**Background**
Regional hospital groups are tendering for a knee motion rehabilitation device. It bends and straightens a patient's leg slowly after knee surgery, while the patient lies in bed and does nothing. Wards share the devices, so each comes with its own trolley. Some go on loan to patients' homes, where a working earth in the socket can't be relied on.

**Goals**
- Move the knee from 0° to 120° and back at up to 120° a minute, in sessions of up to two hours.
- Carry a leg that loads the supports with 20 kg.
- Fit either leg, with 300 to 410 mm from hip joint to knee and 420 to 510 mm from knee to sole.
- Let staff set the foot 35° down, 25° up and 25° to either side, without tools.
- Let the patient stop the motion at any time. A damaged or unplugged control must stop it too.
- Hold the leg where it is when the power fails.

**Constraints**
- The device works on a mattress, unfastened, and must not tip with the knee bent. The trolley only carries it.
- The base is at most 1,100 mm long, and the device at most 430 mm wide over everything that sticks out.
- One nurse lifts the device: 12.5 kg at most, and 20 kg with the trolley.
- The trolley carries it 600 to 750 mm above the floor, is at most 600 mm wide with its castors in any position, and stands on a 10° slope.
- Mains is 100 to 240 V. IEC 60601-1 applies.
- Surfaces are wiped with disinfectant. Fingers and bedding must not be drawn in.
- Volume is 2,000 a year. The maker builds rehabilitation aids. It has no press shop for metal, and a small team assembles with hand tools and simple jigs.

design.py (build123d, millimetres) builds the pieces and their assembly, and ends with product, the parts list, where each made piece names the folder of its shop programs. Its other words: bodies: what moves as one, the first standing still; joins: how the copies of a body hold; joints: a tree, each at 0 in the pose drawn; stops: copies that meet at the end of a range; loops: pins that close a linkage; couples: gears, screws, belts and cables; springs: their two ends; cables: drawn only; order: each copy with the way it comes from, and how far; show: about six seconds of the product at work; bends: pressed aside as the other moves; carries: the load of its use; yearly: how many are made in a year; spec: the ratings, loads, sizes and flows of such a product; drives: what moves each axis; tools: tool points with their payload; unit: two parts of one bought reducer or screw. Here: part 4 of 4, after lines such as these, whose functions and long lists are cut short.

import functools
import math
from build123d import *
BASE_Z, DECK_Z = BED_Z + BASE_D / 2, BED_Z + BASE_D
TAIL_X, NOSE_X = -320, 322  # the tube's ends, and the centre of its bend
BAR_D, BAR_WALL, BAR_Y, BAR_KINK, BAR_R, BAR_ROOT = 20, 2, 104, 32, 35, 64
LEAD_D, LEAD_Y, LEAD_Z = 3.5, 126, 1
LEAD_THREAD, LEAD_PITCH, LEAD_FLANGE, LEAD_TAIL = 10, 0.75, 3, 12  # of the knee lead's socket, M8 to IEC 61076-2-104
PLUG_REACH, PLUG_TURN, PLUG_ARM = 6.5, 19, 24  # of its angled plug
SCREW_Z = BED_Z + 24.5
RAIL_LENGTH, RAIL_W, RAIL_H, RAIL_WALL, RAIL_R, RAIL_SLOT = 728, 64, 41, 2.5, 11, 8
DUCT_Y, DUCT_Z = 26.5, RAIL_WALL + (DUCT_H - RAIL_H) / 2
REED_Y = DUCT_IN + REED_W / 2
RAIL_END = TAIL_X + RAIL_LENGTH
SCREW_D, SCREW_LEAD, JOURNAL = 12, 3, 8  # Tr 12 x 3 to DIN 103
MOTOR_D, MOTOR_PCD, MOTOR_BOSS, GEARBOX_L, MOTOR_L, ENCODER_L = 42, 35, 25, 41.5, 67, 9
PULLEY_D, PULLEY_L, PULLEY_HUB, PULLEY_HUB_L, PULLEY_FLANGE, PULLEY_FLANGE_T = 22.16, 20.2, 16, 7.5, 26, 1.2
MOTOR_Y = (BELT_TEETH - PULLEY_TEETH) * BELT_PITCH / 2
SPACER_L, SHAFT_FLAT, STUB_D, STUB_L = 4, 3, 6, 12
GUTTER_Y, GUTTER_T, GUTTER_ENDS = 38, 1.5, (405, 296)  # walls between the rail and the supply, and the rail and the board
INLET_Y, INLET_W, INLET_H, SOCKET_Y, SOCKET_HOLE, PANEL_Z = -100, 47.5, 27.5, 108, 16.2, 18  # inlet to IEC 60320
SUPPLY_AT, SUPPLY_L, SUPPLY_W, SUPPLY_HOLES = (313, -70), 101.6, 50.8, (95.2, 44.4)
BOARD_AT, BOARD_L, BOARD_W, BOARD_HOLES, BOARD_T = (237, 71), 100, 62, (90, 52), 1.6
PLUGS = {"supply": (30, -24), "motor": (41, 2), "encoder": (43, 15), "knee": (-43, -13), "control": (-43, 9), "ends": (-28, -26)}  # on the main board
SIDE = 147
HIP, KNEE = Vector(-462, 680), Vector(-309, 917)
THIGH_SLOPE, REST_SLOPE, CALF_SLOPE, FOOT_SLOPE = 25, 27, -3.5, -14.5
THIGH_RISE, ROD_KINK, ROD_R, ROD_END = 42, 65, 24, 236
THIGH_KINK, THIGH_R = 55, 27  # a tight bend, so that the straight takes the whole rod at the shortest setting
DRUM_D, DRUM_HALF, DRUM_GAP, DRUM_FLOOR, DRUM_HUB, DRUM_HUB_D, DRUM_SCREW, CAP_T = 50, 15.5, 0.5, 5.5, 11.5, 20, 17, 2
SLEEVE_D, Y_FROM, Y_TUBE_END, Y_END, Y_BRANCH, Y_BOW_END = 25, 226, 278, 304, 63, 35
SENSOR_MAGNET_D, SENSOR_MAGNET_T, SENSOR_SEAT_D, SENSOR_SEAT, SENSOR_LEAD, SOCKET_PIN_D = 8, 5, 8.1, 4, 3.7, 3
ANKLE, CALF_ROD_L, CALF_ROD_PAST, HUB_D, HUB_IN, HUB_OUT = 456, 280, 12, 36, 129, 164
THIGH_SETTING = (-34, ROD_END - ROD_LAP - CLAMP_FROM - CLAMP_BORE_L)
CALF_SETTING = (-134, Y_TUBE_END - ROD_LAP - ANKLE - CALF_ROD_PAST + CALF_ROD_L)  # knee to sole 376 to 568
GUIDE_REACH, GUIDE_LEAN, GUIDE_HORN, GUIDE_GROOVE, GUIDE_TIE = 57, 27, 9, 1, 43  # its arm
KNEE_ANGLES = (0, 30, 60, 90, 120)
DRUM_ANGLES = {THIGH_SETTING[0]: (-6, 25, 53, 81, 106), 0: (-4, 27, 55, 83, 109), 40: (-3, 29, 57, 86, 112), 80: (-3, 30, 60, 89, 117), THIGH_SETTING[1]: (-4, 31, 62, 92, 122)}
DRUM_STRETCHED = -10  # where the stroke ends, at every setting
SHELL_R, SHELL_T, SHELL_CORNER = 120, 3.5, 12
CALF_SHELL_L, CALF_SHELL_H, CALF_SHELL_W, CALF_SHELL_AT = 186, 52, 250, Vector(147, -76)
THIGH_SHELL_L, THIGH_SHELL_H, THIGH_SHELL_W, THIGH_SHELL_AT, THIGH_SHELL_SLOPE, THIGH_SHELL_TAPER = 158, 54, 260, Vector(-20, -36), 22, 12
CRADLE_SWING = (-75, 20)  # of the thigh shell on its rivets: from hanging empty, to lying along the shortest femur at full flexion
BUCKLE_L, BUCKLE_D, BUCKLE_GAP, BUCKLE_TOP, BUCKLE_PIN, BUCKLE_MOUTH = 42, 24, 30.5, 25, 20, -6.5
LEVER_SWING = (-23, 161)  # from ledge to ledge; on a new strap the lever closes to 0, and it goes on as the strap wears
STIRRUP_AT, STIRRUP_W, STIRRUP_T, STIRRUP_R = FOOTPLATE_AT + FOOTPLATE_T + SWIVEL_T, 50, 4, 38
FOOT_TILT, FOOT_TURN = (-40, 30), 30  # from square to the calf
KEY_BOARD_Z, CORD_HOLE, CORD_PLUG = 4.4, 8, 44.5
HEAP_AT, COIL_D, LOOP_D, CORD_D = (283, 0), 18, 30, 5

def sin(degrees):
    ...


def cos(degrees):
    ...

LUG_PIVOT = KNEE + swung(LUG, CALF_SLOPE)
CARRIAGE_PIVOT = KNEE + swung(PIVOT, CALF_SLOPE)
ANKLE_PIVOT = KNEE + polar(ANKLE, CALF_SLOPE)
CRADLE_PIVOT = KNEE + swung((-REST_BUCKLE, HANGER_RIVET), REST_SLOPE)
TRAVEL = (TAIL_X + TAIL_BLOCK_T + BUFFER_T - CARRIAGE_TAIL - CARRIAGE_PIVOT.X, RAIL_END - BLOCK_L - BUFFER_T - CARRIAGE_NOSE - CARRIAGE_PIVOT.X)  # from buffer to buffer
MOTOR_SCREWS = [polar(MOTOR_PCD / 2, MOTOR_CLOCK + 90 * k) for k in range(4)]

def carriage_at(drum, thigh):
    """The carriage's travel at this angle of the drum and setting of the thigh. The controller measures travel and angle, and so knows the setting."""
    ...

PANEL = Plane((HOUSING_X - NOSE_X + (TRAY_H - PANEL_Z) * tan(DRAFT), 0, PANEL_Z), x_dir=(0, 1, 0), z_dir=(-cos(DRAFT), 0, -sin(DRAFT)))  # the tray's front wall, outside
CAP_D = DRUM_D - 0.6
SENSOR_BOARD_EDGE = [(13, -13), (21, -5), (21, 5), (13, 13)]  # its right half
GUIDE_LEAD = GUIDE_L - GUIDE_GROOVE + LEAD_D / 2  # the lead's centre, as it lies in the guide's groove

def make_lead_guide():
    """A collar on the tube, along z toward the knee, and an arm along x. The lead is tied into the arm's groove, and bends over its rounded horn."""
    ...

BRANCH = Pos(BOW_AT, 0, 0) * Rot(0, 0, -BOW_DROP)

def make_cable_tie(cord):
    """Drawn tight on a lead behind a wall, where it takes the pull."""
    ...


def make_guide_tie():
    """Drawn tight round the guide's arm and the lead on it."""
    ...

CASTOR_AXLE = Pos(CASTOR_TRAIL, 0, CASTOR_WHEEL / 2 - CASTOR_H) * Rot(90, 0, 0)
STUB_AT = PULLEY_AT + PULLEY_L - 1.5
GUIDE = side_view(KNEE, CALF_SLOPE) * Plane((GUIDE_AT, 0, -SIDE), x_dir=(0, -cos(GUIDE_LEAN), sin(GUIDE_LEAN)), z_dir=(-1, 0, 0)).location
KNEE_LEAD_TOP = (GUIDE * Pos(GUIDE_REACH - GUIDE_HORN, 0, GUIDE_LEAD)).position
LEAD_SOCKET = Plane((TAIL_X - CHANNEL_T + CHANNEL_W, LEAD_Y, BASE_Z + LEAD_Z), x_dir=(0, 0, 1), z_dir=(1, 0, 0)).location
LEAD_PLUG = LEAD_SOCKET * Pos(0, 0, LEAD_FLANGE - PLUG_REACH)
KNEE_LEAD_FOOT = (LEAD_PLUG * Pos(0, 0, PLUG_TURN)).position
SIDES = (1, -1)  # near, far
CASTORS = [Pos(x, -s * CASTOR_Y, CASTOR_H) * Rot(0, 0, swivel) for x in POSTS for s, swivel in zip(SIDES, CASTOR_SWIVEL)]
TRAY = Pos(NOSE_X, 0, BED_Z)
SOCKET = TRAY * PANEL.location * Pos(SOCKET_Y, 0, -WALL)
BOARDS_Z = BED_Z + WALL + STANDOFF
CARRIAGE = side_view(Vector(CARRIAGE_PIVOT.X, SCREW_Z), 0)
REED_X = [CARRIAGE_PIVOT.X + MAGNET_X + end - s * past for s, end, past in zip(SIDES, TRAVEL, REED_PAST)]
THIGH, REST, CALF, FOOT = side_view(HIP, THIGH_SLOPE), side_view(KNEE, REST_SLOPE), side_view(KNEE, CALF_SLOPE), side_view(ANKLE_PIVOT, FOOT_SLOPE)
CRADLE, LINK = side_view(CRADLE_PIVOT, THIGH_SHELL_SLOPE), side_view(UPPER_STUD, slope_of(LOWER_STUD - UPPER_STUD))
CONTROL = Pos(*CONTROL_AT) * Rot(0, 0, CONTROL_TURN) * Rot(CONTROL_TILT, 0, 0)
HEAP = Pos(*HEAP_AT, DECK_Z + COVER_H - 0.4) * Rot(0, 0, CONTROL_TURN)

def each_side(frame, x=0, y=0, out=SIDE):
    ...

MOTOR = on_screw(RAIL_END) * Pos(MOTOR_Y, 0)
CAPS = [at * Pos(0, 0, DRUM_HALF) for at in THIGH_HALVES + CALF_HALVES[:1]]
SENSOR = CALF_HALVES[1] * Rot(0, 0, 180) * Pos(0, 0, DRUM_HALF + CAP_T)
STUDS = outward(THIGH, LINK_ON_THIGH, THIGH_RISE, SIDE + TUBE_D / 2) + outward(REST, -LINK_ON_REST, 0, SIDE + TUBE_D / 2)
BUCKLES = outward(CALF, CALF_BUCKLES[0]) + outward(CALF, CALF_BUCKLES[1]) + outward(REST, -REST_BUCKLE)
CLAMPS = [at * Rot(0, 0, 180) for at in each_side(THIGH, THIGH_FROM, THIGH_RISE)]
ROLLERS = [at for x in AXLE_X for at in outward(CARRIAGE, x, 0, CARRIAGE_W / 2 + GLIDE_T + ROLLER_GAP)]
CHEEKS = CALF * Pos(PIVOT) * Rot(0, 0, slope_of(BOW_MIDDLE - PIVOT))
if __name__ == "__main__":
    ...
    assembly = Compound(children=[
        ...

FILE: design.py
        GUIDE * make_lead_guide(),  # Lead guide-1
        GUIDE * Pos(GUIDE_TIE, 0) * make_guide_tie(),  # Guide tie-1
        SENSOR * Pos(0, CAP_T + 0.3 - CAP_D / 2, SENSOR_LEAD) * Rot(-90, 0, 180) * make_cable_tie(LEAD_D),  # Lead tie-1
        CONTROL * Pos(0, 4.3, 0) * Rot(-90, 0, 0) * make_cable_tie(CORD_D),  # Cord tie-1
    ])


# ---------------------------------------------------------------- Product

def copies(name, *numbers):
    return [f"{name}-{k}" for k in numbers]


def first(*names):
    return [f"{name}-1" for name in names]


def pairs(*names):
    return [f"{name}-{k}" for name in names for k in (1, 2)]


def every(name, count):
    return copies(name, *range(1, count + 1))


def point(frame, x=0, y=0, z=0):
    return [round(v, 3) for v in (frame * Pos(x, y, z)).position]


def way(frame, x=0, y=0, z=0):
    return [round(v, 6) for v in (frame * Pos(x, y, z)).position - frame.position]


def put(what, origin=None, travel=30, **more):
    return {"put": what if isinstance(what, list) else [what], **({"from": origin, "travel": travel} if origin else {}), **more}


def put_each(name, frames, towards=(0, 0, 1), travel=30, start=1):
    return [put(f"{name}-{k}", way(at, *towards), travel) for k, at in enumerate(frames, start)]


def group(name, steps, origin=None, travel=30, **more):
    return [{"group": name, "steps": steps}, put(f"@{name}", origin, travel, **more)]


def thread(male, d, pitch, low, high, x=0, y=0):
    return {"male": male, "d": d, "pitch": pitch, "from": [x, y, low], "to": [x, y, high]}


def hinge(name, on, moves, at, axis=(0, -1, 0), **more):
    return {"name": name, "type": "hinge", "on": on, "moves": moves, "at": at if isinstance(at, list) else [at.X, 0, at.Y], "axis": list(axis), **more}


STEEL, STAINLESS, ALUMINIUM, PROFILE, SHEET_ALUMINIUM = "mild steel S235", "stainless steel 304", "aluminium 6061-T6", "aluminium 6063-T6", "aluminium 5052-H32"
MADE = [
    (STEEL, "#737c8a paint", ["Trolley foot", "Trolley post", "Trolley beam", "Trolley arm", "End plate"]),
    (STEEL, "#f0f2f0 paint", ["Base tube", "Base lug", "Hip channel", "Channel gusset", "Hip bar", "Hip fork"]),
    (STEEL, "zinc steel", ["Cross plate"]),
    (STAINLESS, "stainless steel", ["Carriage fin", "Hip eye", "Hip rod", "Stop sleeve", "Thigh tube", "Thigh fork", "Thigh brace", "Link stud", "Rest tube",
                                    "Calf tube", "Calf lug", "Bow", "Bow cheek", "Calf rod"]),
    ("stainless steel 303", "stainless steel", ["Knee pin", "Carriage pin"]),
    (PROFILE, "aluminium", ["Rail", "Carriage", "Control holder"]),
    (ALUMINIUM, "aluminium", ["Tail block", "Bearing block", "Curved link", "Bow spigot"]),
    (ALUMINIUM, "black paint", ["Ankle hub"]),
    (SHEET_ALUMINIUM, "aluminium", ["Stirrup", "Footplate"]),
    (SHEET_ALUMINIUM, "black paint", ["Sensor plate"]),
    ("ABS V0", "#f0f2f0 plastic", ["Foot tray"]),
    ("ABS V0", "#23589f plastic", ["Foot cover", "Hip lid"]),
    ("ABS", "#d9dcc3 plastic", ["Calf shell", "Thigh shell", "Foot shell"]),
    ("ABS", "#e6e8ea plastic", ["Control top", "Control bottom", "Swivel plate"]),
    ("PA6-GF30", "black plastic", ["Thigh knuckle", "Calf knuckle", "Knee cap", "Sensor cover", "Y socket", "Thigh clamp", "Buckle", "Buckle lever", "Guide plug", "Lead guide"]),
    ("acetal (POM)", "white plastic", ["Side glide", "Hip foot"]),
    ("PP", "white plastic", ["Strap stop"]),
    ("acrylic", "clear", ["Display window"]),
    ("silicone", "#8f9bb3 plastic", ["Keypad"]),
    ("rubber EPDM", "#e9ebe4 plastic", ["Slot lip"]),
    ("rubber", "black rubber", ["Buffer", "Friction washer"]),
    ("rubber", "#737c8a plastic", ["Arm pad"]),
    ("felt", "white plastic", ["Felt pad"]),
    ("fabric", "white plastic", ["Foot strap", "Calf strap", "Thigh hanger"]),  # loop tape, and polyester webbing with sealed ends
    ("FR4", "green plastic", ["Main board", "Key board", "Sensor board"]),
]
STANDARD = {  # the drive's screws are set with thread locker
    "Rail screw": "ISO7380 M5x16", "Block screw": "ISO7380 M3x8", "Ear screw": "ISO4762 M5x10", "Bearing screw": "ISO7380 M4x10", "Motor screw": "ISO7380 M4x10", "Fork screw": "ISO7380 M4x10", "Foot screw": "ISO7380 M4x10",
    "Lock nut": "ISO7040 M6", "Pulley washer": "ISO7089 M6", "Set screw": "ISO4026 M4x4", "Clamp nut": "ISO4032 M5", "E clip": "DIN6799 6",
    "Hanger rivet": "RIVET 5x10", "Rivet washer": "ISO7089 M5", "Roller": "BEARING 626", "Roller inner": "BEARING 626",
    "Tail bearing outer": "BEARING 688", "Tail bearing inner": "BEARING 688", "Fixed bearing outer": "BEARING 608", "Fixed bearing inner": "BEARING 608",
    "Fin pin": "ISO2338 4x24", "Roller axle": "ISO2338 6x14", "Hip pin": "ISO2338 6x20", "Lug pin": "ISO2338 6x18", "Tilt pin": "ISO2338 4x12", "Magnet": "MAGNET 6x3", "Rubber foot": "FOOT 20x3",
    "Lid screw": "TAPPING 3.5x13", "Tray screw": "TAPPING 3.5x9.5", "Cover screw": "TAPPING 3.5x13", "Heel screw": "TAPPING 3.5x22",
    "Board screw": "TAPPING 2.9x9.5", "Cap screw": "TAPPING 2.9x9.5", "Control screw": "TAPPING 2.9x9.5", "Sensor screw": "TAPPING 2.9x22",
}
CASTOR = "apparatus castor 75 mm, grey rubber tyre, stem M10 x 25, with brake, 60 kg"
LEAD_SCREW = "lead screw Tr12x3 x 762, rolled, ends machined, with bronze barrel nut"
GEAR_MOTOR = "planetary gear motor 42 mm, 24 V 2.8 A, 14:1, 420 rpm, 0.8 N m, with Hall encoder"
SOCKET_GX = "circular connector GX16-6, panel socket, 5 A"
BOUGHT = {  # name, material, finish, grams, threads
    "Square plug": ("ribbed insert for square tube 30 x 30 x 1.5", "polyethylene", "black plastic", 4.9),
    "Round plug": ("ribbed insert for round tube 20 x 2", "polyethylene", "black plastic", 1.5),
    "Tube cap": ("ribbed insert for round tube 18 x 1.2", "polyethylene", "black plastic", 1.1),
    "Duct strip": ("slot cover strip for aluminium profiles, slot 5, cut to 442", "polypropylene", "grey plastic", 4),
    "Cord clip": ("self-adhesive cable clip 26 x 26, for a 6 mm cord", "nylon", "#ecebd8 plastic", 2),
    "Warning label": ("self-adhesive polycarbonate label 24 x 40 x 0.5, printed on its back: 'Only for carrying. Never treat a leg on the trolley.'", "plastic", "#f5c400 plastic", 0.6),
    "Holder screw": ("countersunk tapping screw ISO 7050 3.5 x 13", "steel", "zinc steel", 0.9, thread(True, 3.5, -1.3, -1.75, -13)),
    "Hanger eyelet": ("eyelet with washer 5 mm, rim 14, long tube for 3.5 mm, brass, nickel plated", "brass", "nickel", 0.9),
    "Strap toggle": ("spacer sleeve 4.2 x 8 x 35, nylon", "nylon", "white plastic", 1.5),
    "Hook tape": ("sew-on hook tape 38 wide, cut to 50", "nylon", "white plastic", 0.7),
    "Nose plug": ("hole plug 12 mm, domed", "polyethylene", "black plastic", 0.6),
    "Rivet nut": ("rivet nut M10 x 15, flat head 19, for a 13 mm hole", "steel", "zinc steel", 10.7, thread(False, 10, 1.5, -5, -15)),
    "Castor head": (CASTOR, "steel", "zinc steel", 63, thread(True, 10, 1.5, 0, 25)),
    "Castor fork": (CASTOR, "steel", "zinc steel", 156),
    "Castor wheel": (CASTOR, "polypropylene", "#4a4c50 plastic", 101),
    "Lead socket": ("sensor socket M8, 4 contacts, with panel thread M10 x 0.75, 30 V, 3 A", "brass", "nickel", 6.3, thread(True, LEAD_THREAD, LEAD_PITCH, -LEAD_TAIL, 0), thread(False, 8, 1, -4, LEAD_FLANGE)),
    "Lead plug": ("sensor plug M8, 4 pins, angled, 30 V, 3 A", "nylon", "black plastic", 6, thread(True, 8, 1, 0, PLUG_REACH)),
    "Lead tie": ("cable tie, drawn round a 3.5 mm lead", "nylon", "white plastic", 0.15),
    "Guide tie": ("cable tie 2.5 wide, drawn round a lead and its guide", "nylon", "black plastic", 0.2),
    "Cord tie": ("cable tie, drawn round a 5 mm cord", "nylon", "white plastic", 0.15),
    "Socket pin": ("grooved pin ISO 8740 3 x 24, 3.2 over the grooves", "stainless steel", "stainless steel", 1.3),
    "Lever pin": ("hinge pin 3 x 40, one end knurled to 3.25", "stainless steel", "stainless steel", 2.2),
    "Spacer": ("spacer sleeve 8.1 x 12 x 4", "steel", "steel", 1.9),
    "Pulley": ("timing pulley HTD 3M, 24 teeth, 9 mm belt, bore 8", "aluminium", "aluminium", 14.3,
               *[{"male": False, "d": 4, "pitch": 0.7, "from": [4 * x, 4 * y, PULLEY_HUB_L / 2], "to": [8 * x, 8 * y, PULLEY_HUB_L / 2]} for x, y in ((1, 0), (0, 1))]),
    "Belt": ("timing belt round-tooth 3 mm, 9 wide, endless, 186 long, 62 teeth", "rubber", "black rubber", 3.6),
    "Reed switch": ("reed switch in a flat case 20 x 5 x 5, normally closed, 0.25 A", "plastic", "black plastic", 1),
    "Lead screw": (LEAD_SCREW, "steel", "steel", 535, thread(True, STUB_D, 1, STUB_AT, STUB_AT + STUB_L)),
    "Drive nut": (LEAD_SCREW, "bronze", "bronze", 52),
    "Gear motor": (GEAR_MOTOR, "steel", "zinc steel", 640, *[thread(False, 4, 0.7, 0, -8, at.X, at.Y) for at in MOTOR_SCREWS]),
    "Motor shaft": (GEAR_MOTOR, "steel", "steel", 12),
    "Carriage bush": ("plain bush 8 x 10 x 6, plastic", "plastic", "dark grey plastic", 0.25),
    "Pivot bush": ("plain bush 6 x 8 x 6, plastic", "plastic", "dark grey plastic", 0.2),
    "Link bush": ("flanged plain bush 8 x 10 x 5.5, flange 15, plastic", "plastic", "dark grey plastic", 0.37),
    "Knee bush": ("flanged plain bush 12 x 14 x 12, flange 20, plastic", "plastic", "dark grey plastic", 0.95),
    "Power supply": ("open-frame power supply 4 x 2 inch, medical, Class II, 100-240 V to 24 V 3.3 A 80 W", "FR4", "green plastic", 150),
    "Mains inlet": ("two-pin mains inlet C18, Class II, with switch and fuses T 1.6 A, snap-in for 2.5 mm, 250 V", "plastic", "black plastic", 28),
    "Control socket": (SOCKET_GX, "zinc", "chrome", 11, thread(True, 16, 1, 0, 11.5)),
    "Socket nut": (SOCKET_GX, "zinc", "chrome", 1.2, thread(False, 16, 1, 0, 2)),
    "Control plug": ("circular connector GX16-6, cable plug, 5 A", "zinc", "chrome", 23, thread(False, 16, 1, 5, 11.5)),
    "Thigh knob": ("knurled knob 28 with stud M5 x 20", "plastic", "black plastic", 12, thread(True, 5, 0.8, 0, -20)),
    "Calf knob": ("knurled knob 28 with stud M5 x 20", "plastic", "black plastic", 12, thread(True, 5, 0.8, 0, -20)),
    "Ankle knob": ("knurled knob 42 with tapped bush M6", "plastic", "black plastic", 30, thread(False, 6, 1, 0, 20)),
    "Swivel knob": ("three-lobe knob 48 with tapped bush M6", "plastic", "black plastic", 20, thread(False, 6, 1, 0, 17)),
    "Ankle bolt": ("carriage bolt M6 x 55, DIN 603, class 4.6, zinc plated", "steel", "zinc steel", 14, thread(True, 6, 1, -37, -55)),
    "Swivel bolt": ("carriage bolt M6 x 30, DIN 603, class 4.6, zinc plated", "steel", "zinc steel", 8.7, thread(True, 6, 1, -12, -30)),
    "Circlip": ("shaft circlip DIN 471 12 x 1, groove 11.5 x 1.1", "spring steel", "blackened steel", 0.5),
    "Sensor magnet": ("disc magnet 8 x 5, neodymium, magnetised across its diameter", "steel", "nickel", 1.9),
    "Display": ("graphic LCD module 128 x 64, SPI, 5 V, with backlight", "glass", "#9aa79c plastic", 16),
    "Cord sleeve": ("rubber bend relief sleeve for a 5 mm cord, 8 mm hole", "rubber", "#e6e8ea plastic", 1.2),
    "Coiled cord": ("coiled cord 6 x 0.14 mm2, 5 mm, 2 m drawn out", "rubber", "#dcdedb plastic", 75),
    "Knee lead": ("coiled cord 4 x 0.14 mm2, 3.5 mm, 0.8 m drawn out", "rubber", "black rubber", 14),
}

PIECES = {name: {"folder": name.lower().replace(" ", "_"), "material": material, "finish": finish} for material, finish, names in MADE for name in names}
PIECES |= {name: {"bought": size} for name, size in STANDARD.items()}
PIECES |= {name: {"bought": sold_as, "material": material, "finish": finish, "grams": grams, **({"threads": threads} if threads else {})}
           for name, (sold_as, material, finish, grams, *threads) in BOUGHT.items()}
for name in ("Calf strap", "Thigh hanger", "Circlip", "Belt", "Slot lip"):
    PIECES[name]["flexible"] = True

ABOVE, BELOW, FROM_FOOT, FROM_HIP, NEAR, FAR = [0, 0, 1], [0, 0, -1], [1, 0, 0], [-1, 0, 0], [0, -1, 0], [0, 1, 0]
OUTSIDE = {1: NEAR, 2: FAR}
FOUR = (1, 2, 3, 4)
BUCKLE_BODIES = ["calf frame"] * 4 + ["thigh rest"] * 2
BUCKLE_TUBES = 2 * pairs("Calf tube") + pairs("Rest tube")
BUCKLE_STRAPS = every("Calf strap", 4) + pairs("Thigh hanger")

BODIES = {
    "base": first("Trolley beam"),
    **{f"castor {k}": copies("Castor fork", k) for k in FOUR},
    **{f"wheel {k}": copies("Castor wheel", k) for k in FOUR},
    "motor": ["Motor shaft-1", "Pulley-2"] + copies("Set screw", 3, 4),
    "screw": first("Lead screw", "Spacer", "Pulley", "Pulley washer", "Lock nut", "Tail bearing inner") + pairs("Set screw", "Fixed bearing inner"),
    "carriage": first("Carriage", "Drive nut", "Felt pad", "Magnet", "Carriage fin", "Carriage bush") + pairs("Fin pin", "Side glide") + every("Roller axle", 4) + every("Roller inner", 4),
    **{f"roller {k}": copies("Roller", k) for k in FOUR},
    "calf frame": first("Bow", "Carriage pin", "Sensor plate", "Sensor cover", "Sensor board", "Lead tie", "Lead guide", "Guide tie", "Calf shell")
    + every("Calf strap", 4) + every("Strap stop", 4) + every("Strap toggle", 4)
    + pairs("Bow cheek", "Bow spigot", "Y socket", "Calf tube", "Calf lug", "Calf knuckle", "Knee bush", "Sensor screw", "Calf knob", "Clamp nut")
    + copies("Socket pin", 3, 4) + copies("Pivot bush", 3, 4) + copies("Cap screw", 5, 6) + ["Knee cap-3", "E clip-5"] + every("Buckle", 4) + every("Lever pin", 4),
    "thigh frame": first("Thigh brace") + pairs("Thigh tube", "Thigh fork", "Lug pin", "Thigh clamp", "Thigh knob", "Link stud", "E clip") + copies("Clamp nut", 3, 4),
    **{f"hip rod {k}": [f"{name}-{k}" for name in ("Hip rod", "Hip eye", "Pivot bush", "Guide plug", "Stop sleeve")] for k in (1, 2)},
    "thigh rest": pairs("Thigh knuckle", "Rest tube", "Tube cap", "Socket pin", "Knee pin", "Circlip", "Knee cap", "Thigh hanger", "Hanger eyelet") + every("Cap screw", 4)
    + first("Sensor magnet") + copies("Link stud", 3, 4) + copies("E clip", 3, 4) + copies("Buckle", 5, 6) + copies("Lever pin", 5, 6) + copies("Strap stop", 5, 6) + copies("Strap toggle", 5, 6),
    **{f"link {k}": copies("Curved link", k) + copies("Link bush", k, k + 2) for k in (1, 2)},
    "thigh cradle": first("Thigh shell") + pairs("Hanger rivet", "Rivet washer"),
    "calf rods": pairs("Calf rod", "Ankle hub", "Tilt pin", "Friction washer") + copies("Guide plug", 3, 4) + copies("Stop sleeve", 3, 4),
    "stirrup": first("Stirrup") + pairs("Ankle bolt", "Ankle knob"),
    "foot rest": first("Footplate", "Foot shell", "Foot strap", "Hook tape", "Swivel plate", "Control holder", "Heel screw", "Swivel bolt", "Swivel knob") + pairs("Holder screw"),
    **{f"lever {k}": copies("Buckle lever", k) for k in range(1, 7)},
    "hand control": first("Control top", "Control bottom", "Keypad", "Display window", "Key board", "Display", "Cord sleeve", "Cord tie", "Coiled cord") + every("Control screw", 6),
}

JOINS = [
    *[[f"Trolley post-{k}", other, "weld"] for k in (1, 2) for other in (f"Trolley foot-{k}", f"Trolley arm-{k}", "Trolley beam-2")],
    *[[f"{a}-{k}", f"{b}-{(k + 1) // 2}", how] for k in FOUR for a, b, how in (("End plate", "Trolley arm", "weld"), ("Square plug", "Trolley foot", "press"), ("Rivet nut", "Trolley foot", "crimp"))],
    *[[f"{a}-{k}", f"{b}-{k}", how] for k in (1, 2) for a, b, how in (
        ("Arm pad", "Trolley arm", "glue"), ("Tube cap", "Rest tube", "press"), ("Tilt pin", "Ankle hub", "press"), ("Y socket", "Bow spigot", "overmould"),
        ("Circlip", "Knee pin", "snap"), ("Round plug", "Hip bar", "press"), ("Hip pin", "Hip fork", "press"), ("Hip eye", "Hip rod", "weld"),
        ("Pivot bush", "Hip eye", "press"), ("Guide plug", "Hip rod", "glue"), ("Stop sleeve", "Hip rod", "glue"),
        ("Thigh fork", "Thigh tube", "weld"), ("Lug pin", "Thigh fork", "press"), ("Link stud", "Thigh tube", "weld"),
        ("Hanger eyelet", "Thigh hanger", "crimp"), ("Thigh clamp", "Thigh tube", "glue"), ("Friction washer", "Ankle hub", "glue"), ("Rest tube", "Thigh knuckle", "glue"), ("Socket pin", "Thigh knuckle", "press"),
        ("Knee pin", "Thigh knuckle", "press"), ("Knee bush", "Calf knuckle", "press"), ("Calf tube", "Calf knuckle", "glue"), ("Calf lug", "Calf tube", "weld"), ("Y socket", "Calf tube", "glue"))],
    *[[f"{a}-{k + 2}", f"{b}-{k}", how] for k in (1, 2) for a, b, how in (
        ("Pivot bush", "Calf lug", "press"), ("Guide plug", "Calf rod", "glue"), ("Stop sleeve", "Calf rod", "glue"), ("Link stud", "Rest tube", "weld"), ("Socket pin", "Calf knuckle", "press"))],
    *[[f"{a}-{k}", f"{b}-1", how] for k in (1, 2) for a, b, how in (
        ("Trolley foot", "Trolley beam", "weld"), ("Base lug", "Base tube", "weld"), ("Channel gusset", "Hip channel", "weld"), ("Hip bar", "Hip channel", "weld"),
        ("Slot lip", "Rail", "glue"), ("Reed switch", "Rail", "glue"), ("Fin pin", "Carriage", "press"), ("Thigh tube", "Thigh brace", "weld"),
        ("Hanger rivet", "Thigh shell", "stake"), ("Bow spigot", "Bow", "glue"), ("Bow cheek", "Bow", "weld"))],
    *[[f"{a}-1", f"{b}-1", how] for a, b, how in (
        ("Base tube", "Hip channel", "weld"), ("Nose plug", "Base tube", "snap"), ("Tail bearing outer", "Tail block", "press"), ("Magnet", "Carriage", "glue"), ("Felt pad", "Carriage", "press"),
        ("Carriage bush", "Carriage fin", "press"), ("Mains inlet", "Foot tray", "snap"), ("Duct strip", "Rail", "snap"), ("Cord clip", "Rail", "glue"),
        ("Foot strap", "Foot shell", "tie"), ("Hook tape", "Foot strap", "sew"), ("Display window", "Control top", "glue"), ("Display", "Key board", "solder"),
        ("Control bottom", "Coiled cord", "rests"))],
    ["Lead guide-1", "Calf tube-2", "glue"], ["Guide tie-1", "Lead guide-1", "tie"],
    ["Sensor magnet-1", "Knee pin-2", "glue"], ["Buffer-1", "Tail block-1", "glue"], ["Buffer-2", "Bearing block-1", "glue"],
    *[[strap, "Calf shell-1", "tie"] for strap in every("Calf strap", 4)],
    *[[f"{name}-{k}", strap, "sew"] for k, strap in enumerate(BUCKLE_STRAPS, 1) for name in ("Strap stop", "Strap toggle")],
    *[[foot, "Foot tray-1", "glue"] for foot in every("Rubber foot", 4)],
    *[[f"Warning label-{k}", f"End plate-{k}", "glue"] for k in FOUR],
    *[["Base tube-1", pad, "rests"] for pad in pairs("Arm pad")],
    *[[f"Roller axle-{k}", other, "press"] for k in FOUR for other in ("Carriage-1", f"Roller inner-{k}")],
    *[[f"Link bush-{k}", f"Curved link-{2 - k % 2}", "press"] for k in FOUR],
    *[[f"Buckle-{k}", tube, "glue"] for k, tube in enumerate(BUCKLE_TUBES, 1)],
    *[[f"Lever pin-{k}", f"Buckle-{k}", "press"] for k in range(1, 7)],
]

JOINTS = [
    {"name": "carriage", "type": "slide", "on": "base", "moves": "carriage", "at": point(CARRIAGE), "axis": FROM_FOOT, "range": list(TRAVEL),
     # The whole rail serves the longest thigh; with a shorter one the knee's limit circuit, and behind it the drums' dogs, end the stroke sooner
     "after": {"thigh length 1": THIGH_SETTING[1], "thigh length 2": THIGH_SETTING[1]}},
    hinge("motor", "base", "motor", point(MOTOR), FROM_FOOT),
    hinge("screw", "base", "screw", point(CARRIAGE), FROM_FOOT),
    *[hinge(f"roller {k}", "carriage", f"roller {k}", point(at)) for k, at in enumerate(ROLLERS, 1)],
    hinge("calf swing", "carriage", "calf frame", CARRIAGE_PIVOT),
    hinge("thigh swing", "calf frame", "thigh frame", LUG_PIVOT),
    *[{"name": f"thigh length {k}", "type": "slide", "on": "thigh frame", "moves": f"hip rod {k}", "at": point(at), "axis": way(THIGH, -1), "range": list(THIGH_SETTING),
       "after": {"carriage": 0}, "holds_by": [f"Thigh clamp-{k}", f"Hip rod-{k}"]} for k, at in enumerate(CLAMPS, 1)],
    hinge("knee", "calf frame", "thigh rest", KNEE),
    *[hinge(f"link {k}", "thigh frame", f"link {k}", point(STUDS[k - 1])) for k in (1, 2)],
    hinge("cradle", "thigh rest", "thigh cradle", CRADLE_PIVOT, range=list(CRADLE_SWING), holds_by="load"),
    {"name": "hand control", "type": "slide", "on": "base", "moves": "hand control", "at": point(HEAP), "axis": [cos(30), 0, sin(30)], "range": [0, 300], "loose": True},  # picked up for use
    {"name": "calf length", "type": "slide", "on": "calf frame", "moves": "calf rods", "at": point(CALF, Y_END), "axis": way(CALF, 1), "range": list(CALF_SETTING),
     "holds_by": first("Y socket", "Calf rod")},  # this setting and the foot's tilt are clamped on both sides
    hinge("foot tilt", "calf rods", "stirrup", ANKLE_PIVOT, range=[end + CALF_SLOPE - FOOT_SLOPE for end in FOOT_TILT], holds_by=first("Friction washer", "Stirrup")),
    hinge("foot rotation", "stirrup", "foot rest", point(FOOT, STIRRUP_AT), way(FOOT, 1), range=[-FOOT_TURN, FOOT_TURN], holds_by=first("Stirrup", "Swivel plate")),
    # With the levers open the straps are drawn through to raise the shells for a thin leg, and let back as far as their stops
    *[hinge(f"lever {k}", body, f"lever {k}", point(at, 0, BUCKLE_PIN), way(at, -1), range=list(LEVER_SWING), holds_by=[f"Buckle lever-{k}", strap])
      for k, (at, body, strap) in enumerate(zip(BUCKLES, BUCKLE_BODIES, BUCKLE_STRAPS), 1)],
    *[hinge(f"castor {k}", "base", f"castor {k}", point(at), ABOVE) for k, at in enumerate(CASTORS, 1)],
    *[hinge(f"wheel {k}", f"castor {k}", f"wheel {k}", point(at * CASTOR_AXLE), way(at * CASTOR_AXLE, z=1)) for k, at in enumerate(CASTORS, 1)],
]


def cable(d, finish, *points, on="base", fixed=0):
    """Through the points, each passed midway between the directions of the legs before and after it; the last fixed ones stay on the base."""
    spots = [Vector(*p) for p in points]
    legs = [(b - a).normalized() for a, b in zip(spots, spots[1:])]
    ways = [(a + b).normalized() for a, b in zip(legs[:1] + legs, legs + legs[-1:])]
    bodies = [on] * (len(spots) - fixed) + ["base"] * fixed
    return {"d": d, "finish": finish, "through": [[body, [round(v, 1) for v in spot], [round(v, 3) for v in along]] for body, spot, along in zip(bodies, spots, ways)]}


def plugged(name, dx=0, dy=0):
    """Down into a plug of the main board."""
    x, y = BOARD_AT[0] + PLUGS[name][0] + dx, BOARD_AT[1] + PLUGS[name][1] + dy
    return (x, y, BOARDS_Z + 19), (x, y, BOARDS_Z + BOARD_T)


OVER_RAIL, WAYS_Z, SUPPLY_PLUGS = SCREW_Z + RAIL_H / 2 + 1.4, SCREW_Z + DUCT_Z, BOARDS_Z + BOARD_T + 10
MOTOR_END = RAIL_END - GEARBOX_L - MOTOR_L
INLET = TRAY * PANEL.location * Pos(INLET_Y, 0, 0)
LEAD_IN, LEAD_OUT, ENDS_OUT, IN_GUTTER = -280, 200, 226, (RAIL_W / 2 + GUTTER_Y - GUTTER_T) / 2
CABLES = [
    *[cable(2.2, colour, point(INLET, -14, 4 * s, -32), point(INLET, -14, 4 * s, -42), (SUPPLY_AT[0] - 74, SUPPLY_AT[1] - 26 + 2 * s, BASE_Z + 10 + 3 * s),
            (SUPPLY_AT[0] - 54, SUPPLY_AT[1] - 6 + 3 * s, DECK_Z + 2), *[(SUPPLY_AT[0] - 46, SUPPLY_AT[1] + 3 * s, SUPPLY_PLUGS + up) for up in (8, 0)])
      for s, colour in zip(SIDES, ("brown plastic", "blue plastic"))],
    *[cable(2, colour, *[(SUPPLY_AT[0] + 46, SUPPLY_AT[1] - 4 * s, SUPPLY_PLUGS + up) for up in (0, 11)], (376 + 2 * s, -48, OVER_RAIL - 3), *[(390 + 1.3 * s, y, OVER_RAIL) for y in (-22, 14)],
            *[(x, RAIL_W / 2 + 3 + 1.2 * s, OVER_RAIL - 2) for x in (372, 350, 285)], *plugged("supply", 4 * s)) for s, colour in zip(SIDES, ("black plastic", "red plastic"))],
    *[cable(2, colour, *[(MOTOR_END - back, MOTOR_Y + 3 * s, SCREW_Z + 18.5) for back in (0, 11)], *plugged("motor", dy=2 * s)) for s, colour in zip(SIDES, ("black plastic", "red plastic"))],
    cable(3, "grey plastic", *[(MOTOR_END - back, MOTOR_Y + out, SCREW_Z + up) for back, out, up in ((4.5, 16, 0), (4.5, 28, 0), (8, 38, 8), (17, 30, 13))], *plugged("encoder")),
    cable(4, "grey plastic", *[point(SOCKET, *p) for p in ((0, 0, -12), (0, 0, -22), (-6, -14, -34), (-26, -21, -22))], *plugged("control")),
    cable(3, "black rubber", *[point(LEAD_SOCKET, z=-LEAD_TAIL - back) for back in (0, 6)], (TAIL_X + 28, BAR_Y + 10, DECK_Z - 6), (TAIL_X + 28, BAR_Y - 10, DECK_Z - 6), (LEAD_IN - 4, 46, WAYS_Z),
          (LEAD_IN + 2, RAIL_W / 2, WAYS_Z), *[(x, DUCT_Y, WAYS_Z) for x in (LEAD_IN + 14, LEAD_IN + 25, LEAD_OUT - 25, LEAD_OUT - 14)], (LEAD_OUT, RAIL_W / 2 + 1, WAYS_Z),
          *[(LEAD_OUT + 9, IN_GUTTER, z) for z in (BASE_Z + 2, DECK_Z - 4)], (LEAD_OUT + 6, GUTTER_Y + 4, DECK_Z + 6), *plugged("knee")),
    *[cable(1.2, "grey plastic", (x + 10 * s, REED_Y, WAYS_Z + 0.7 * k), *[(on, REED_Y, WAYS_Z + 0.7 * k) for on in (x + 22 * s, ENDS_OUT - 30 * s, ENDS_OUT - 22 * s)],
            (ENDS_OUT - 8 * s, RAIL_W / 2, WAYS_Z + 0.7 * k), *[(ENDS_OUT + apart, IN_GUTTER, z) for z in (BASE_Z, DECK_Z - 4)], (ENDS_OUT - 6 + apart, GUTTER_Y + 1, DECK_Z + 3),
            *plugged("ends", 1.4 * apart)) for s, x in zip(SIDES, REED_X) for k in SIDES for apart in [-1.4 * s - 0.7 * k]],
    cable(LEAD_D, "black rubber", *[point(SENSOR, 0, y, SENSOR_LEAD) for y in (SENSOR_BOARD_EDGE[0][1] + 1, 1 - CAP_D / 2, -4 - CAP_D / 2)],
          *[point(CALF, x, y, -SIDE - out) for x, y, out in ((4, -39, 21), (16, -44, 21), (29, -39, 20), (38, -25, 15), (42, -19, 4), (44, -22, -8))],
          *[point(GUIDE, x, 0, GUIDE_LEAD) for x in (GUIDE_TIE - 6, GUIDE_TIE, GUIDE_REACH - GUIDE_HORN)], on="calf frame"),  # the lead's straight end lies still on the calf frame
    cable(1, "black rubber", *[point(LEAD_PLUG, x, 0, z) for x, z in ((PLUG_ARM, PLUG_TURN), (6, PLUG_TURN), (0, PLUG_TURN - 6), (0, PLUG_REACH))]),  # the lead's cores in its plug
    cable(CORD_D, "#e6e8ea plastic", *[point(CONTROL, 0, y, z) for y, z in ((CORD_PLUG - 2, KEY_BOARD_Z + 4), (34, KEY_BOARD_Z + 4), (12, 0), (5, 0), (-16, 0), (-20, 0))],
          *[point(HEAP, *p) for p in ((26, -108, 12), (64, -76, 3), (68, -30, 6), (64, 4, 14), (48, 48, 12), (22, 54, LOOP_D / 2), (-22, 54, LOOP_D / 2), (-60, 52, 18), (-130, 40, 16))],
          point(SOCKET, -40, -34, 78), point(SOCKET, -4, -6, 66), point(SOCKET, z=48), point(SOCKET, z=40), on="hand control", fixed=5),
]

TO_KNEE, TO_HIP, BEHIND_SOLE = way(CALF, -1), way(THIGH, -1), way(FOOT, 1)


def outside(name, start=1, travel=30):
    return [put(f"{name}-{start}", NEAR, travel), put(f"{name}-{start + 1}", FAR, travel)]


def inside(name, start=1, travel=30):
    return [put(f"{name}-{start}", FAR, travel), put(f"{name}-{start + 1}", NEAR, travel)]


def on_both_sides(steps):
    return steps(1) + steps(2)


TROLLEY_ORDER = [
    put("Trolley beam-1"), put("Trolley foot-1", FROM_HIP), put("Trolley foot-2", FROM_FOOT), put(pairs("Trolley post"), ABOVE), put("Trolley beam-2", ABOVE, 50),
    put(pairs("Trolley arm"), ABOVE), *outside("End plate"), *outside("End plate", 3), put(every("Rivet nut", 4), BELOW),
    *[put([f"Castor {part}-{k}" for part in ("head", "fork", "wheel")], BELOW, 40) for k in FOUR],
    *outside("Square plug"), *outside("Square plug", 3), put(pairs("Arm pad"), ABOVE), *outside("Warning label"), *outside("Warning label", 3),
]
CARRIAGE_ORDER = [
    put("Carriage-1"), put("Drive nut-1", NEAR, 40), put("Carriage fin-1", ABOVE), put(pairs("Fin pin"), NEAR, 40), put("Carriage bush-1", NEAR), put("Magnet-1", FAR),
    put("Felt pad-1", BELOW), *outside("Roller axle"), *outside("Roller axle", 3), *outside("Side glide"),
    *[put([f"Roller-{k}", f"Roller inner-{k}"], way(at, z=1)) for k, at in enumerate(ROLLERS, 1)],
]

DRIVE_ORDER = [
    put("Bearing block-1"), *[put([f"Fixed bearing outer-{k}", f"Fixed bearing inner-{k}"], FROM_FOOT) for k in (1, 2)], put("Cross plate-1", FROM_FOOT, 40),
    put(every("Bearing screw", 4), FROM_FOOT), put("Buffer-2", FROM_HIP), put("Lead screw-1", FROM_HIP, 70), put("Spacer-1", FROM_FOOT, 50), *group("carriage", CARRIAGE_ORDER, FROM_HIP, RAIL_LENGTH),
    *group("rail", [put("Rail-1"), put(pairs("Reed switch"), FAR), *[put(lip, FROM_HIP, RAIL_LENGTH) for lip in pairs("Slot lip")]],
           FROM_HIP, RAIL_LENGTH + 10),
    put(pairs("Rail screw"), FROM_FOOT), put(first("Gear motor", "Motor shaft"), FROM_HIP), put(pairs("Pulley"), FROM_FOOT, 40),
    put("Belt-1", in_place="wound"),  # it is laid round both pulleys and goes on with them
    put(every("Motor screw", 4), FROM_FOOT),  # tightened while the motor is drawn outward with 30 N
    put("Pulley washer-1", FROM_FOOT), put("Lock nut-1", FROM_FOOT), put(copies("Set screw", 1, 3), ABOVE), put("Set screw-2", NEAR), put("Set screw-4", FAR), put("Buffer-1", FROM_HIP),
    *group("tail", [put("Tail block-1"), put(first("Tail bearing outer", "Tail bearing inner"), FROM_FOOT)], FROM_HIP), put(pairs("Block screw"), BELOW),
]
TRAY_ORDER = [
    put("Foot tray-1"), put("Mains inlet-1", way(SOCKET, z=1), 40), put("Control socket-1", way(SOCKET, z=-1), 15), put("Socket nut-1", way(SOCKET, z=1)),
    put("Power supply-1", ABOVE, 40), put("Main board-1", path=[[0, 0, 1.4], [12, 0, 0], [0, 0, 40]]), put(every("Board screw", 8), ABOVE), put(every("Rubber foot", 4), BELOW),
]
BASE_ORDER = [
    put("Base tube-1"), put(pairs("Base lug"), ABOVE), put("Hip channel-1", FROM_HIP, 70), put(pairs("Channel gusset"), BELOW, 40),
    put(pairs("Hip bar"), FROM_HIP, 70), put(pairs("Hip fork"), FROM_HIP), *inside("Fork screw"), put(pairs("Round plug"), FROM_FOOT), put("Nose plug-1", FROM_FOOT),
    put(pairs("Hip foot"), BELOW), put(pairs("Foot screw"), BELOW), put("Lead socket-1", FROM_FOOT), *group("drive", DRIVE_ORDER, ABOVE, 60), put(copies("Rail screw", 3, 4), FROM_HIP), put(pairs("Ear screw"), ABOVE),
    put("Duct strip-1", FAR),  # over the socket's cable and the end switch's wires, which are laid into the groove with their plugs on
    put("Hip lid-1", ABOVE), put(pairs("Lid screw"), BELOW, 40), *group("tray", TRAY_ORDER, BELOW, 50), put(every("Tray screw", 4), BELOW),
    put("Foot cover-1", ABOVE, 50), put(every("Cover screw", 4), BELOW, 50), put("Cord clip-1", NEAR),
]


def calf_side(k):
    guide = [put("Lead guide-1", TO_KNEE, 40)] if OUTSIDE[k] == FAR else []
    return [
        *group(f"Y socket {k}", [put(f"Bow spigot-{k}"), put(f"Y socket-{k}", way(CALF * BRANCH, -1), 40)], way(CALF * BRANCH, -1), 40),
        *group(f"calf rod {k}", [put(f"Calf rod-{k}"), put(f"Stop sleeve-{k + 2}", TO_KNEE, 40), put(f"Guide plug-{k + 2}", TO_KNEE)], TO_KNEE, CALF_ROD_L + 10),
        *group(f"calf tube {k}", [put(f"Calf tube-{k}"), put(f"Calf lug-{k}", way(CALF, y=-1)), put(f"Pivot bush-{k + 2}", NEAR), put(f"Buckle-{k}", TO_KNEE, 90),
                                  put(f"Buckle-{k + 2}", way(CALF, 1), 110), *guide], TO_KNEE, 70),
    ]


def knee_side(k):
    drum = [put(f"Calf knuckle-{k}"), put(f"Knee bush-{k}", NEAR), put(f"Thigh knuckle-{k}", NEAR), put(f"Knee pin-{k}", NEAR), put(f"Circlip-{k}", FAR)]
    rest = [put(f"Rest tube-{k}"), put(f"Link stud-{k + 2}", OUTSIDE[k]), put(f"Tube cap-{k}", way(REST, -1)), put(f"Buckle-{k + 4}", way(REST, 1), 160)]
    return [*group(f"knee {k}", drum, TO_KNEE), *group(f"rest {k}", rest, way(REST, -1), 40), put(copies("Socket pin", k, k + 2), OUTSIDE[k])]


def thigh_side(k):
    rod = [put(f"Hip rod-{k}"), put(f"Hip eye-{k}", way(THIGH * Rot(0, 0, ROD_KINK), -1)), put(f"Pivot bush-{k}", NEAR),
           put(f"Thigh clamp-{k}", way(THIGH, 1), ROD_END), put(f"Stop sleeve-{k}", way(THIGH, 1), 40), put(f"Guide plug-{k}", way(THIGH, 1))]
    return [put(f"Thigh tube-{k}", OUTSIDE[k]), put(f"Thigh fork-{k}", way(THIGH * Rot(0, 0, THIGH_KINK), 1)), put(f"Link stud-{k}", OUTSIDE[k]),
            *group(f"hip rod {k}", rod, TO_HIP, ROD_END), put(f"Clamp nut-{k + 2}", OUTSIDE[3 - k]), put(f"Thigh knob-{k}", OUTSIDE[k])]


FOOT_ORDER = [
    put("Foot shell-1"), put("Foot strap-1", in_place="threaded"), put("Hook tape-1", way(FOOT, y=1), 50),
    *group("footplate", [put("Footplate-1"), put("Swivel bolt-1", way(FOOT, -1), 40)], BEHIND_SOLE),
    put(first("Swivel plate", "Control holder"), BEHIND_SOLE, 40), put(pairs("Holder screw") + first("Heel screw"), BEHIND_SOLE, 50), put("Stirrup-1", BEHIND_SOLE, 140), put("Swivel knob-1", BEHIND_SOLE),
]
SENSOR_ORDER = [
    *[put(name, FAR) for name in first("Sensor magnet", "Sensor plate", "Sensor board")], put("Knee lead-1", in_place="threaded"), put(first("Lead tie", "Guide tie"), in_place="tied"),
    put("Sensor cover-1", FAR), put(pairs("Sensor screw"), FAR),
]
CALF_CRADLE_ORDER = [put("Calf shell-1"), put(every("Calf strap", 4), in_place="threaded"), put(every("Strap stop", 4) + every("Strap toggle", 4), TO_KNEE, 40)]
CRADLE_ORDER = [
    put("Thigh shell-1"), *on_both_sides(lambda k: group(f"hanger {k}", [put(f"Thigh hanger-{k}"), put(f"Hanger eyelet-{k}", OUTSIDE[k], 10)], OUTSIDE[k])),
    put(pairs("Rivet washer"), way(CRADLE, y=-1)), *outside("Hanger rivet", travel=20), put(copies("Strap stop", 5, 6) + copies("Strap toggle", 5, 6), way(REST, 1), 40),
]
LEG_ORDER = [
    put("Bow-1"), put(pairs("Bow cheek"), way(CHEEKS, -1)), *on_both_sides(calf_side), *inside("Clamp nut"), *outside("Calf knob"), put(pairs("Ankle hub"), way(CALF, 1), 40),
    *on_both_sides(knee_side), *put_each("Knee cap", CAPS), put(every("Cap screw", 4), NEAR), put(copies("Cap screw", 5, 6), FAR),
    *group("thigh frame", [put("Thigh brace-1"), *on_both_sides(thigh_side)], way(THIGH * Rot(0, 0, THIGH_KINK), -1)), *outside("Lug pin"),
    *on_both_sides(lambda k: group(f"link {k}", [put(f"Curved link-{k}"), put(copies("Link bush", k, k + 2), OUTSIDE[k])], OUTSIDE[k])), *put_each("E clip", STUDS, (-1, 0, 0), 15),
    *group("calf cradle", CALF_CRADLE_ORDER, way(CALF, y=1), 150), *group("thigh cradle", CRADLE_ORDER, way(REST, y=1), 150),
    *put_each("Buckle lever", BUCKLES, (0, 1, 0)), *[put(f"Lever pin-{k}", way(frame, s), 45) for k, (frame, s) in enumerate([(CALF, 1)] * 2 + [(CALF, -1)] * 2 + [(REST, 1)] * 2, 1)],
    *inside("Friction washer"), *group("foot rest", FOOT_ORDER, BEHIND_SOLE, 80), *inside("Tilt pin"), *inside("Ankle bolt", travel=60), *outside("Ankle knob"),
]
CONTROL_BACK = way(CONTROL, z=-1)
CONTROL_ORDER = [
    put("Control top-1"), put(first("Display window", "Keypad"), CONTROL_BACK), *group("key board", [put("Key board-1"), put("Display-1", way(CONTROL, z=1))], CONTROL_BACK),
    put("Cord sleeve-1", CONTROL_BACK), put("Cord tie-1", in_place="tied"), put("Control bottom-1", CONTROL_BACK), put(every("Control screw", 6), CONTROL_BACK, 40),
]
MACHINE_ORDER = [
    *BASE_ORDER, *group("leg frame", LEG_ORDER, ABOVE, 60), *outside("Hip pin"), put("Carriage pin-1", NEAR), put("E clip-5", way(CHEEKS, -1), 15),
    put("Lead plug-1", FROM_FOOT), *SENSOR_ORDER, put("Control plug-1", way(SOCKET, z=1)),
]
ORDER = [*TROLLEY_ORDER, *group("machine", MACHINE_ORDER, ABOVE, 60), put("Coiled cord-1", ABOVE), *group("hand control", CONTROL_ORDER, NEAR, 300)]

# Carriage and thigh shell at the two ends of the patient's stroke, with the thigh as set
FLEXED = (carriage_at(DRUM_ANGLES[0][-1], 0), REST_SLOPE - THIGH_SHELL_SLOPE + KNEE_ANGLES[-1] - DRUM_ANGLES[0][-1])
STRETCHED = (carriage_at(DRUM_STRETCHED, 0), REST_SLOPE - THIGH_SHELL_SLOPE)

product = {
    "name": "Knee motion machine on its trolley",
    "yearly": 2000,
    "pieces": PIECES,
    "bodies": BODIES,
    "joins": JOINS,
    "joints": JOINTS,
    "loops": [*[{"between": [f"hip rod {k}", "base"], "at": point(at), "axis": NEAR} for k, at in enumerate(each_side(THIGH), 1)],
              *[{"between": [f"link {k}", "thigh rest"], "at": point(STUDS[k + 1]), "axis": NEAR} for k in (1, 2)]],
    "stops": [{"joint": "calf length", "at": CALF_SETTING[0], "between": first("Ankle hub", "Y socket")},
              {"joint": "calf length", "at": CALF_SETTING[1], "between": ["Stop sleeve-3", "Y socket-1"]},
              *[{"joint": f"thigh length {k}", "at": THIGH_SETTING[1], "between": [f"Stop sleeve-{k}", f"Thigh clamp-{k}"]} for k in (1, 2)]],
    "couples": [{"follows": "screw", "drive": "carriage", "ratio": -360 / SCREW_LEAD, "between": first("Lead screw", "Drive nut"), "unit": True},
                {"follows": "motor", "drive": "screw", "between": copies("Pulley", 2, 1), "belt": "Belt-1"}],
    "drives": [{"joint": "carriage", "by": first("Gear motor", "Motor shaft"), "rated": 580, "peak": 680, "speed": 21}],
    "carries": [{"on": first("Calf shell"), "newtons": 100}, {"on": first("Thigh shell"), "newtons": 100}],
    "tools": [{"on": "Calf shell-1", "at": point(CALF, CALF_SHELL_AT.X, CALF_SHELL_AT.Y + SHELL_T), "payload_kg": 20}],
    "bends": [pair for k in (1, 2) for pair in ([f"Thigh hanger-{k}", f"Curved link-{k}"], [f"Slot lip-{k}", "Carriage fin-1"])],
    "springs": [{"copy": "Knee lead-1", "from": ["base", list(KNEE_LEAD_FOOT)], "to": ["calf frame", list(KNEE_LEAD_TOP)]}],  # a coiled lead
    # Rails and loads
    #   mains 100-240 V, 1 A: inlet with switch and two fuses, two sleeved wires to the Class II supply, 12 clear of touchable metal; there is no earth
    #   24 V, 3.3 A: supply, two wires 0.75 mm2 to J1 of the main board, on the outer two of its three ways; fuse F1 4 A
    #   5 V, 0.5 A: converter U1 on the main board, for both controllers, the display and the sensors
    #   gear motor, 2.8 A, held to 3.3 A: relay K1 and bridge U3 (0.2 ohm, 6 A peak), J2, two wires 0.75 mm2; the screw locks itself only above a friction coefficient of about 0.09
    #   Hall encoder: J3, four cores. From its count and the drum's angle the controller finds the thigh's setting, and shows and limits the patient's knee angle
    #   knee sensor, two Hall channels: J4, four cores in the rail's groove, socket, plug and coiled lead. The controller compares both channels;
    #     without it, comparator U4 bars extension past -11 degrees of the drum and flexion past 107, the shortest thigh's limit, which the controller lifts to 124 at most.
    #     A broken ground, supply or second channel's core takes the signal out of U7's window of 0.45 to 4.3 V, which clears latch U6 and drops relay K1
    #   reed switches at the rail's ends, normally closed: J6, two cores each; an open one bars its direction at gate U5
    #   hand control: J5, socket, plug and coiled cord, six cores. Its stop key is normally closed, in a loop. That key, a failed contact, a broken stop, supply or ground core,
    #     a pulled plug or a hung controller clears latch U6 and drops relay K1, which cuts the bridge off until the start key is pressed
    "cables": CABLES,
    "order": ORDER,
    "show": [{"move": {"carriage": to, "cradle": swing, "thigh length 1": 0, "thigh length 2": 0, "hand control": lifted}, "seconds": seconds}
             for to, swing, lifted, seconds in ((*FLEXED, 150, 3), (*STRETCHED, 150, 3), (0, 0, 0, 1))],
    "spec": {"grams": 18000, "volts": 230, "watts": 80},  # the machine's 11 kg, and an estimate of 7 kg for the trolley
}
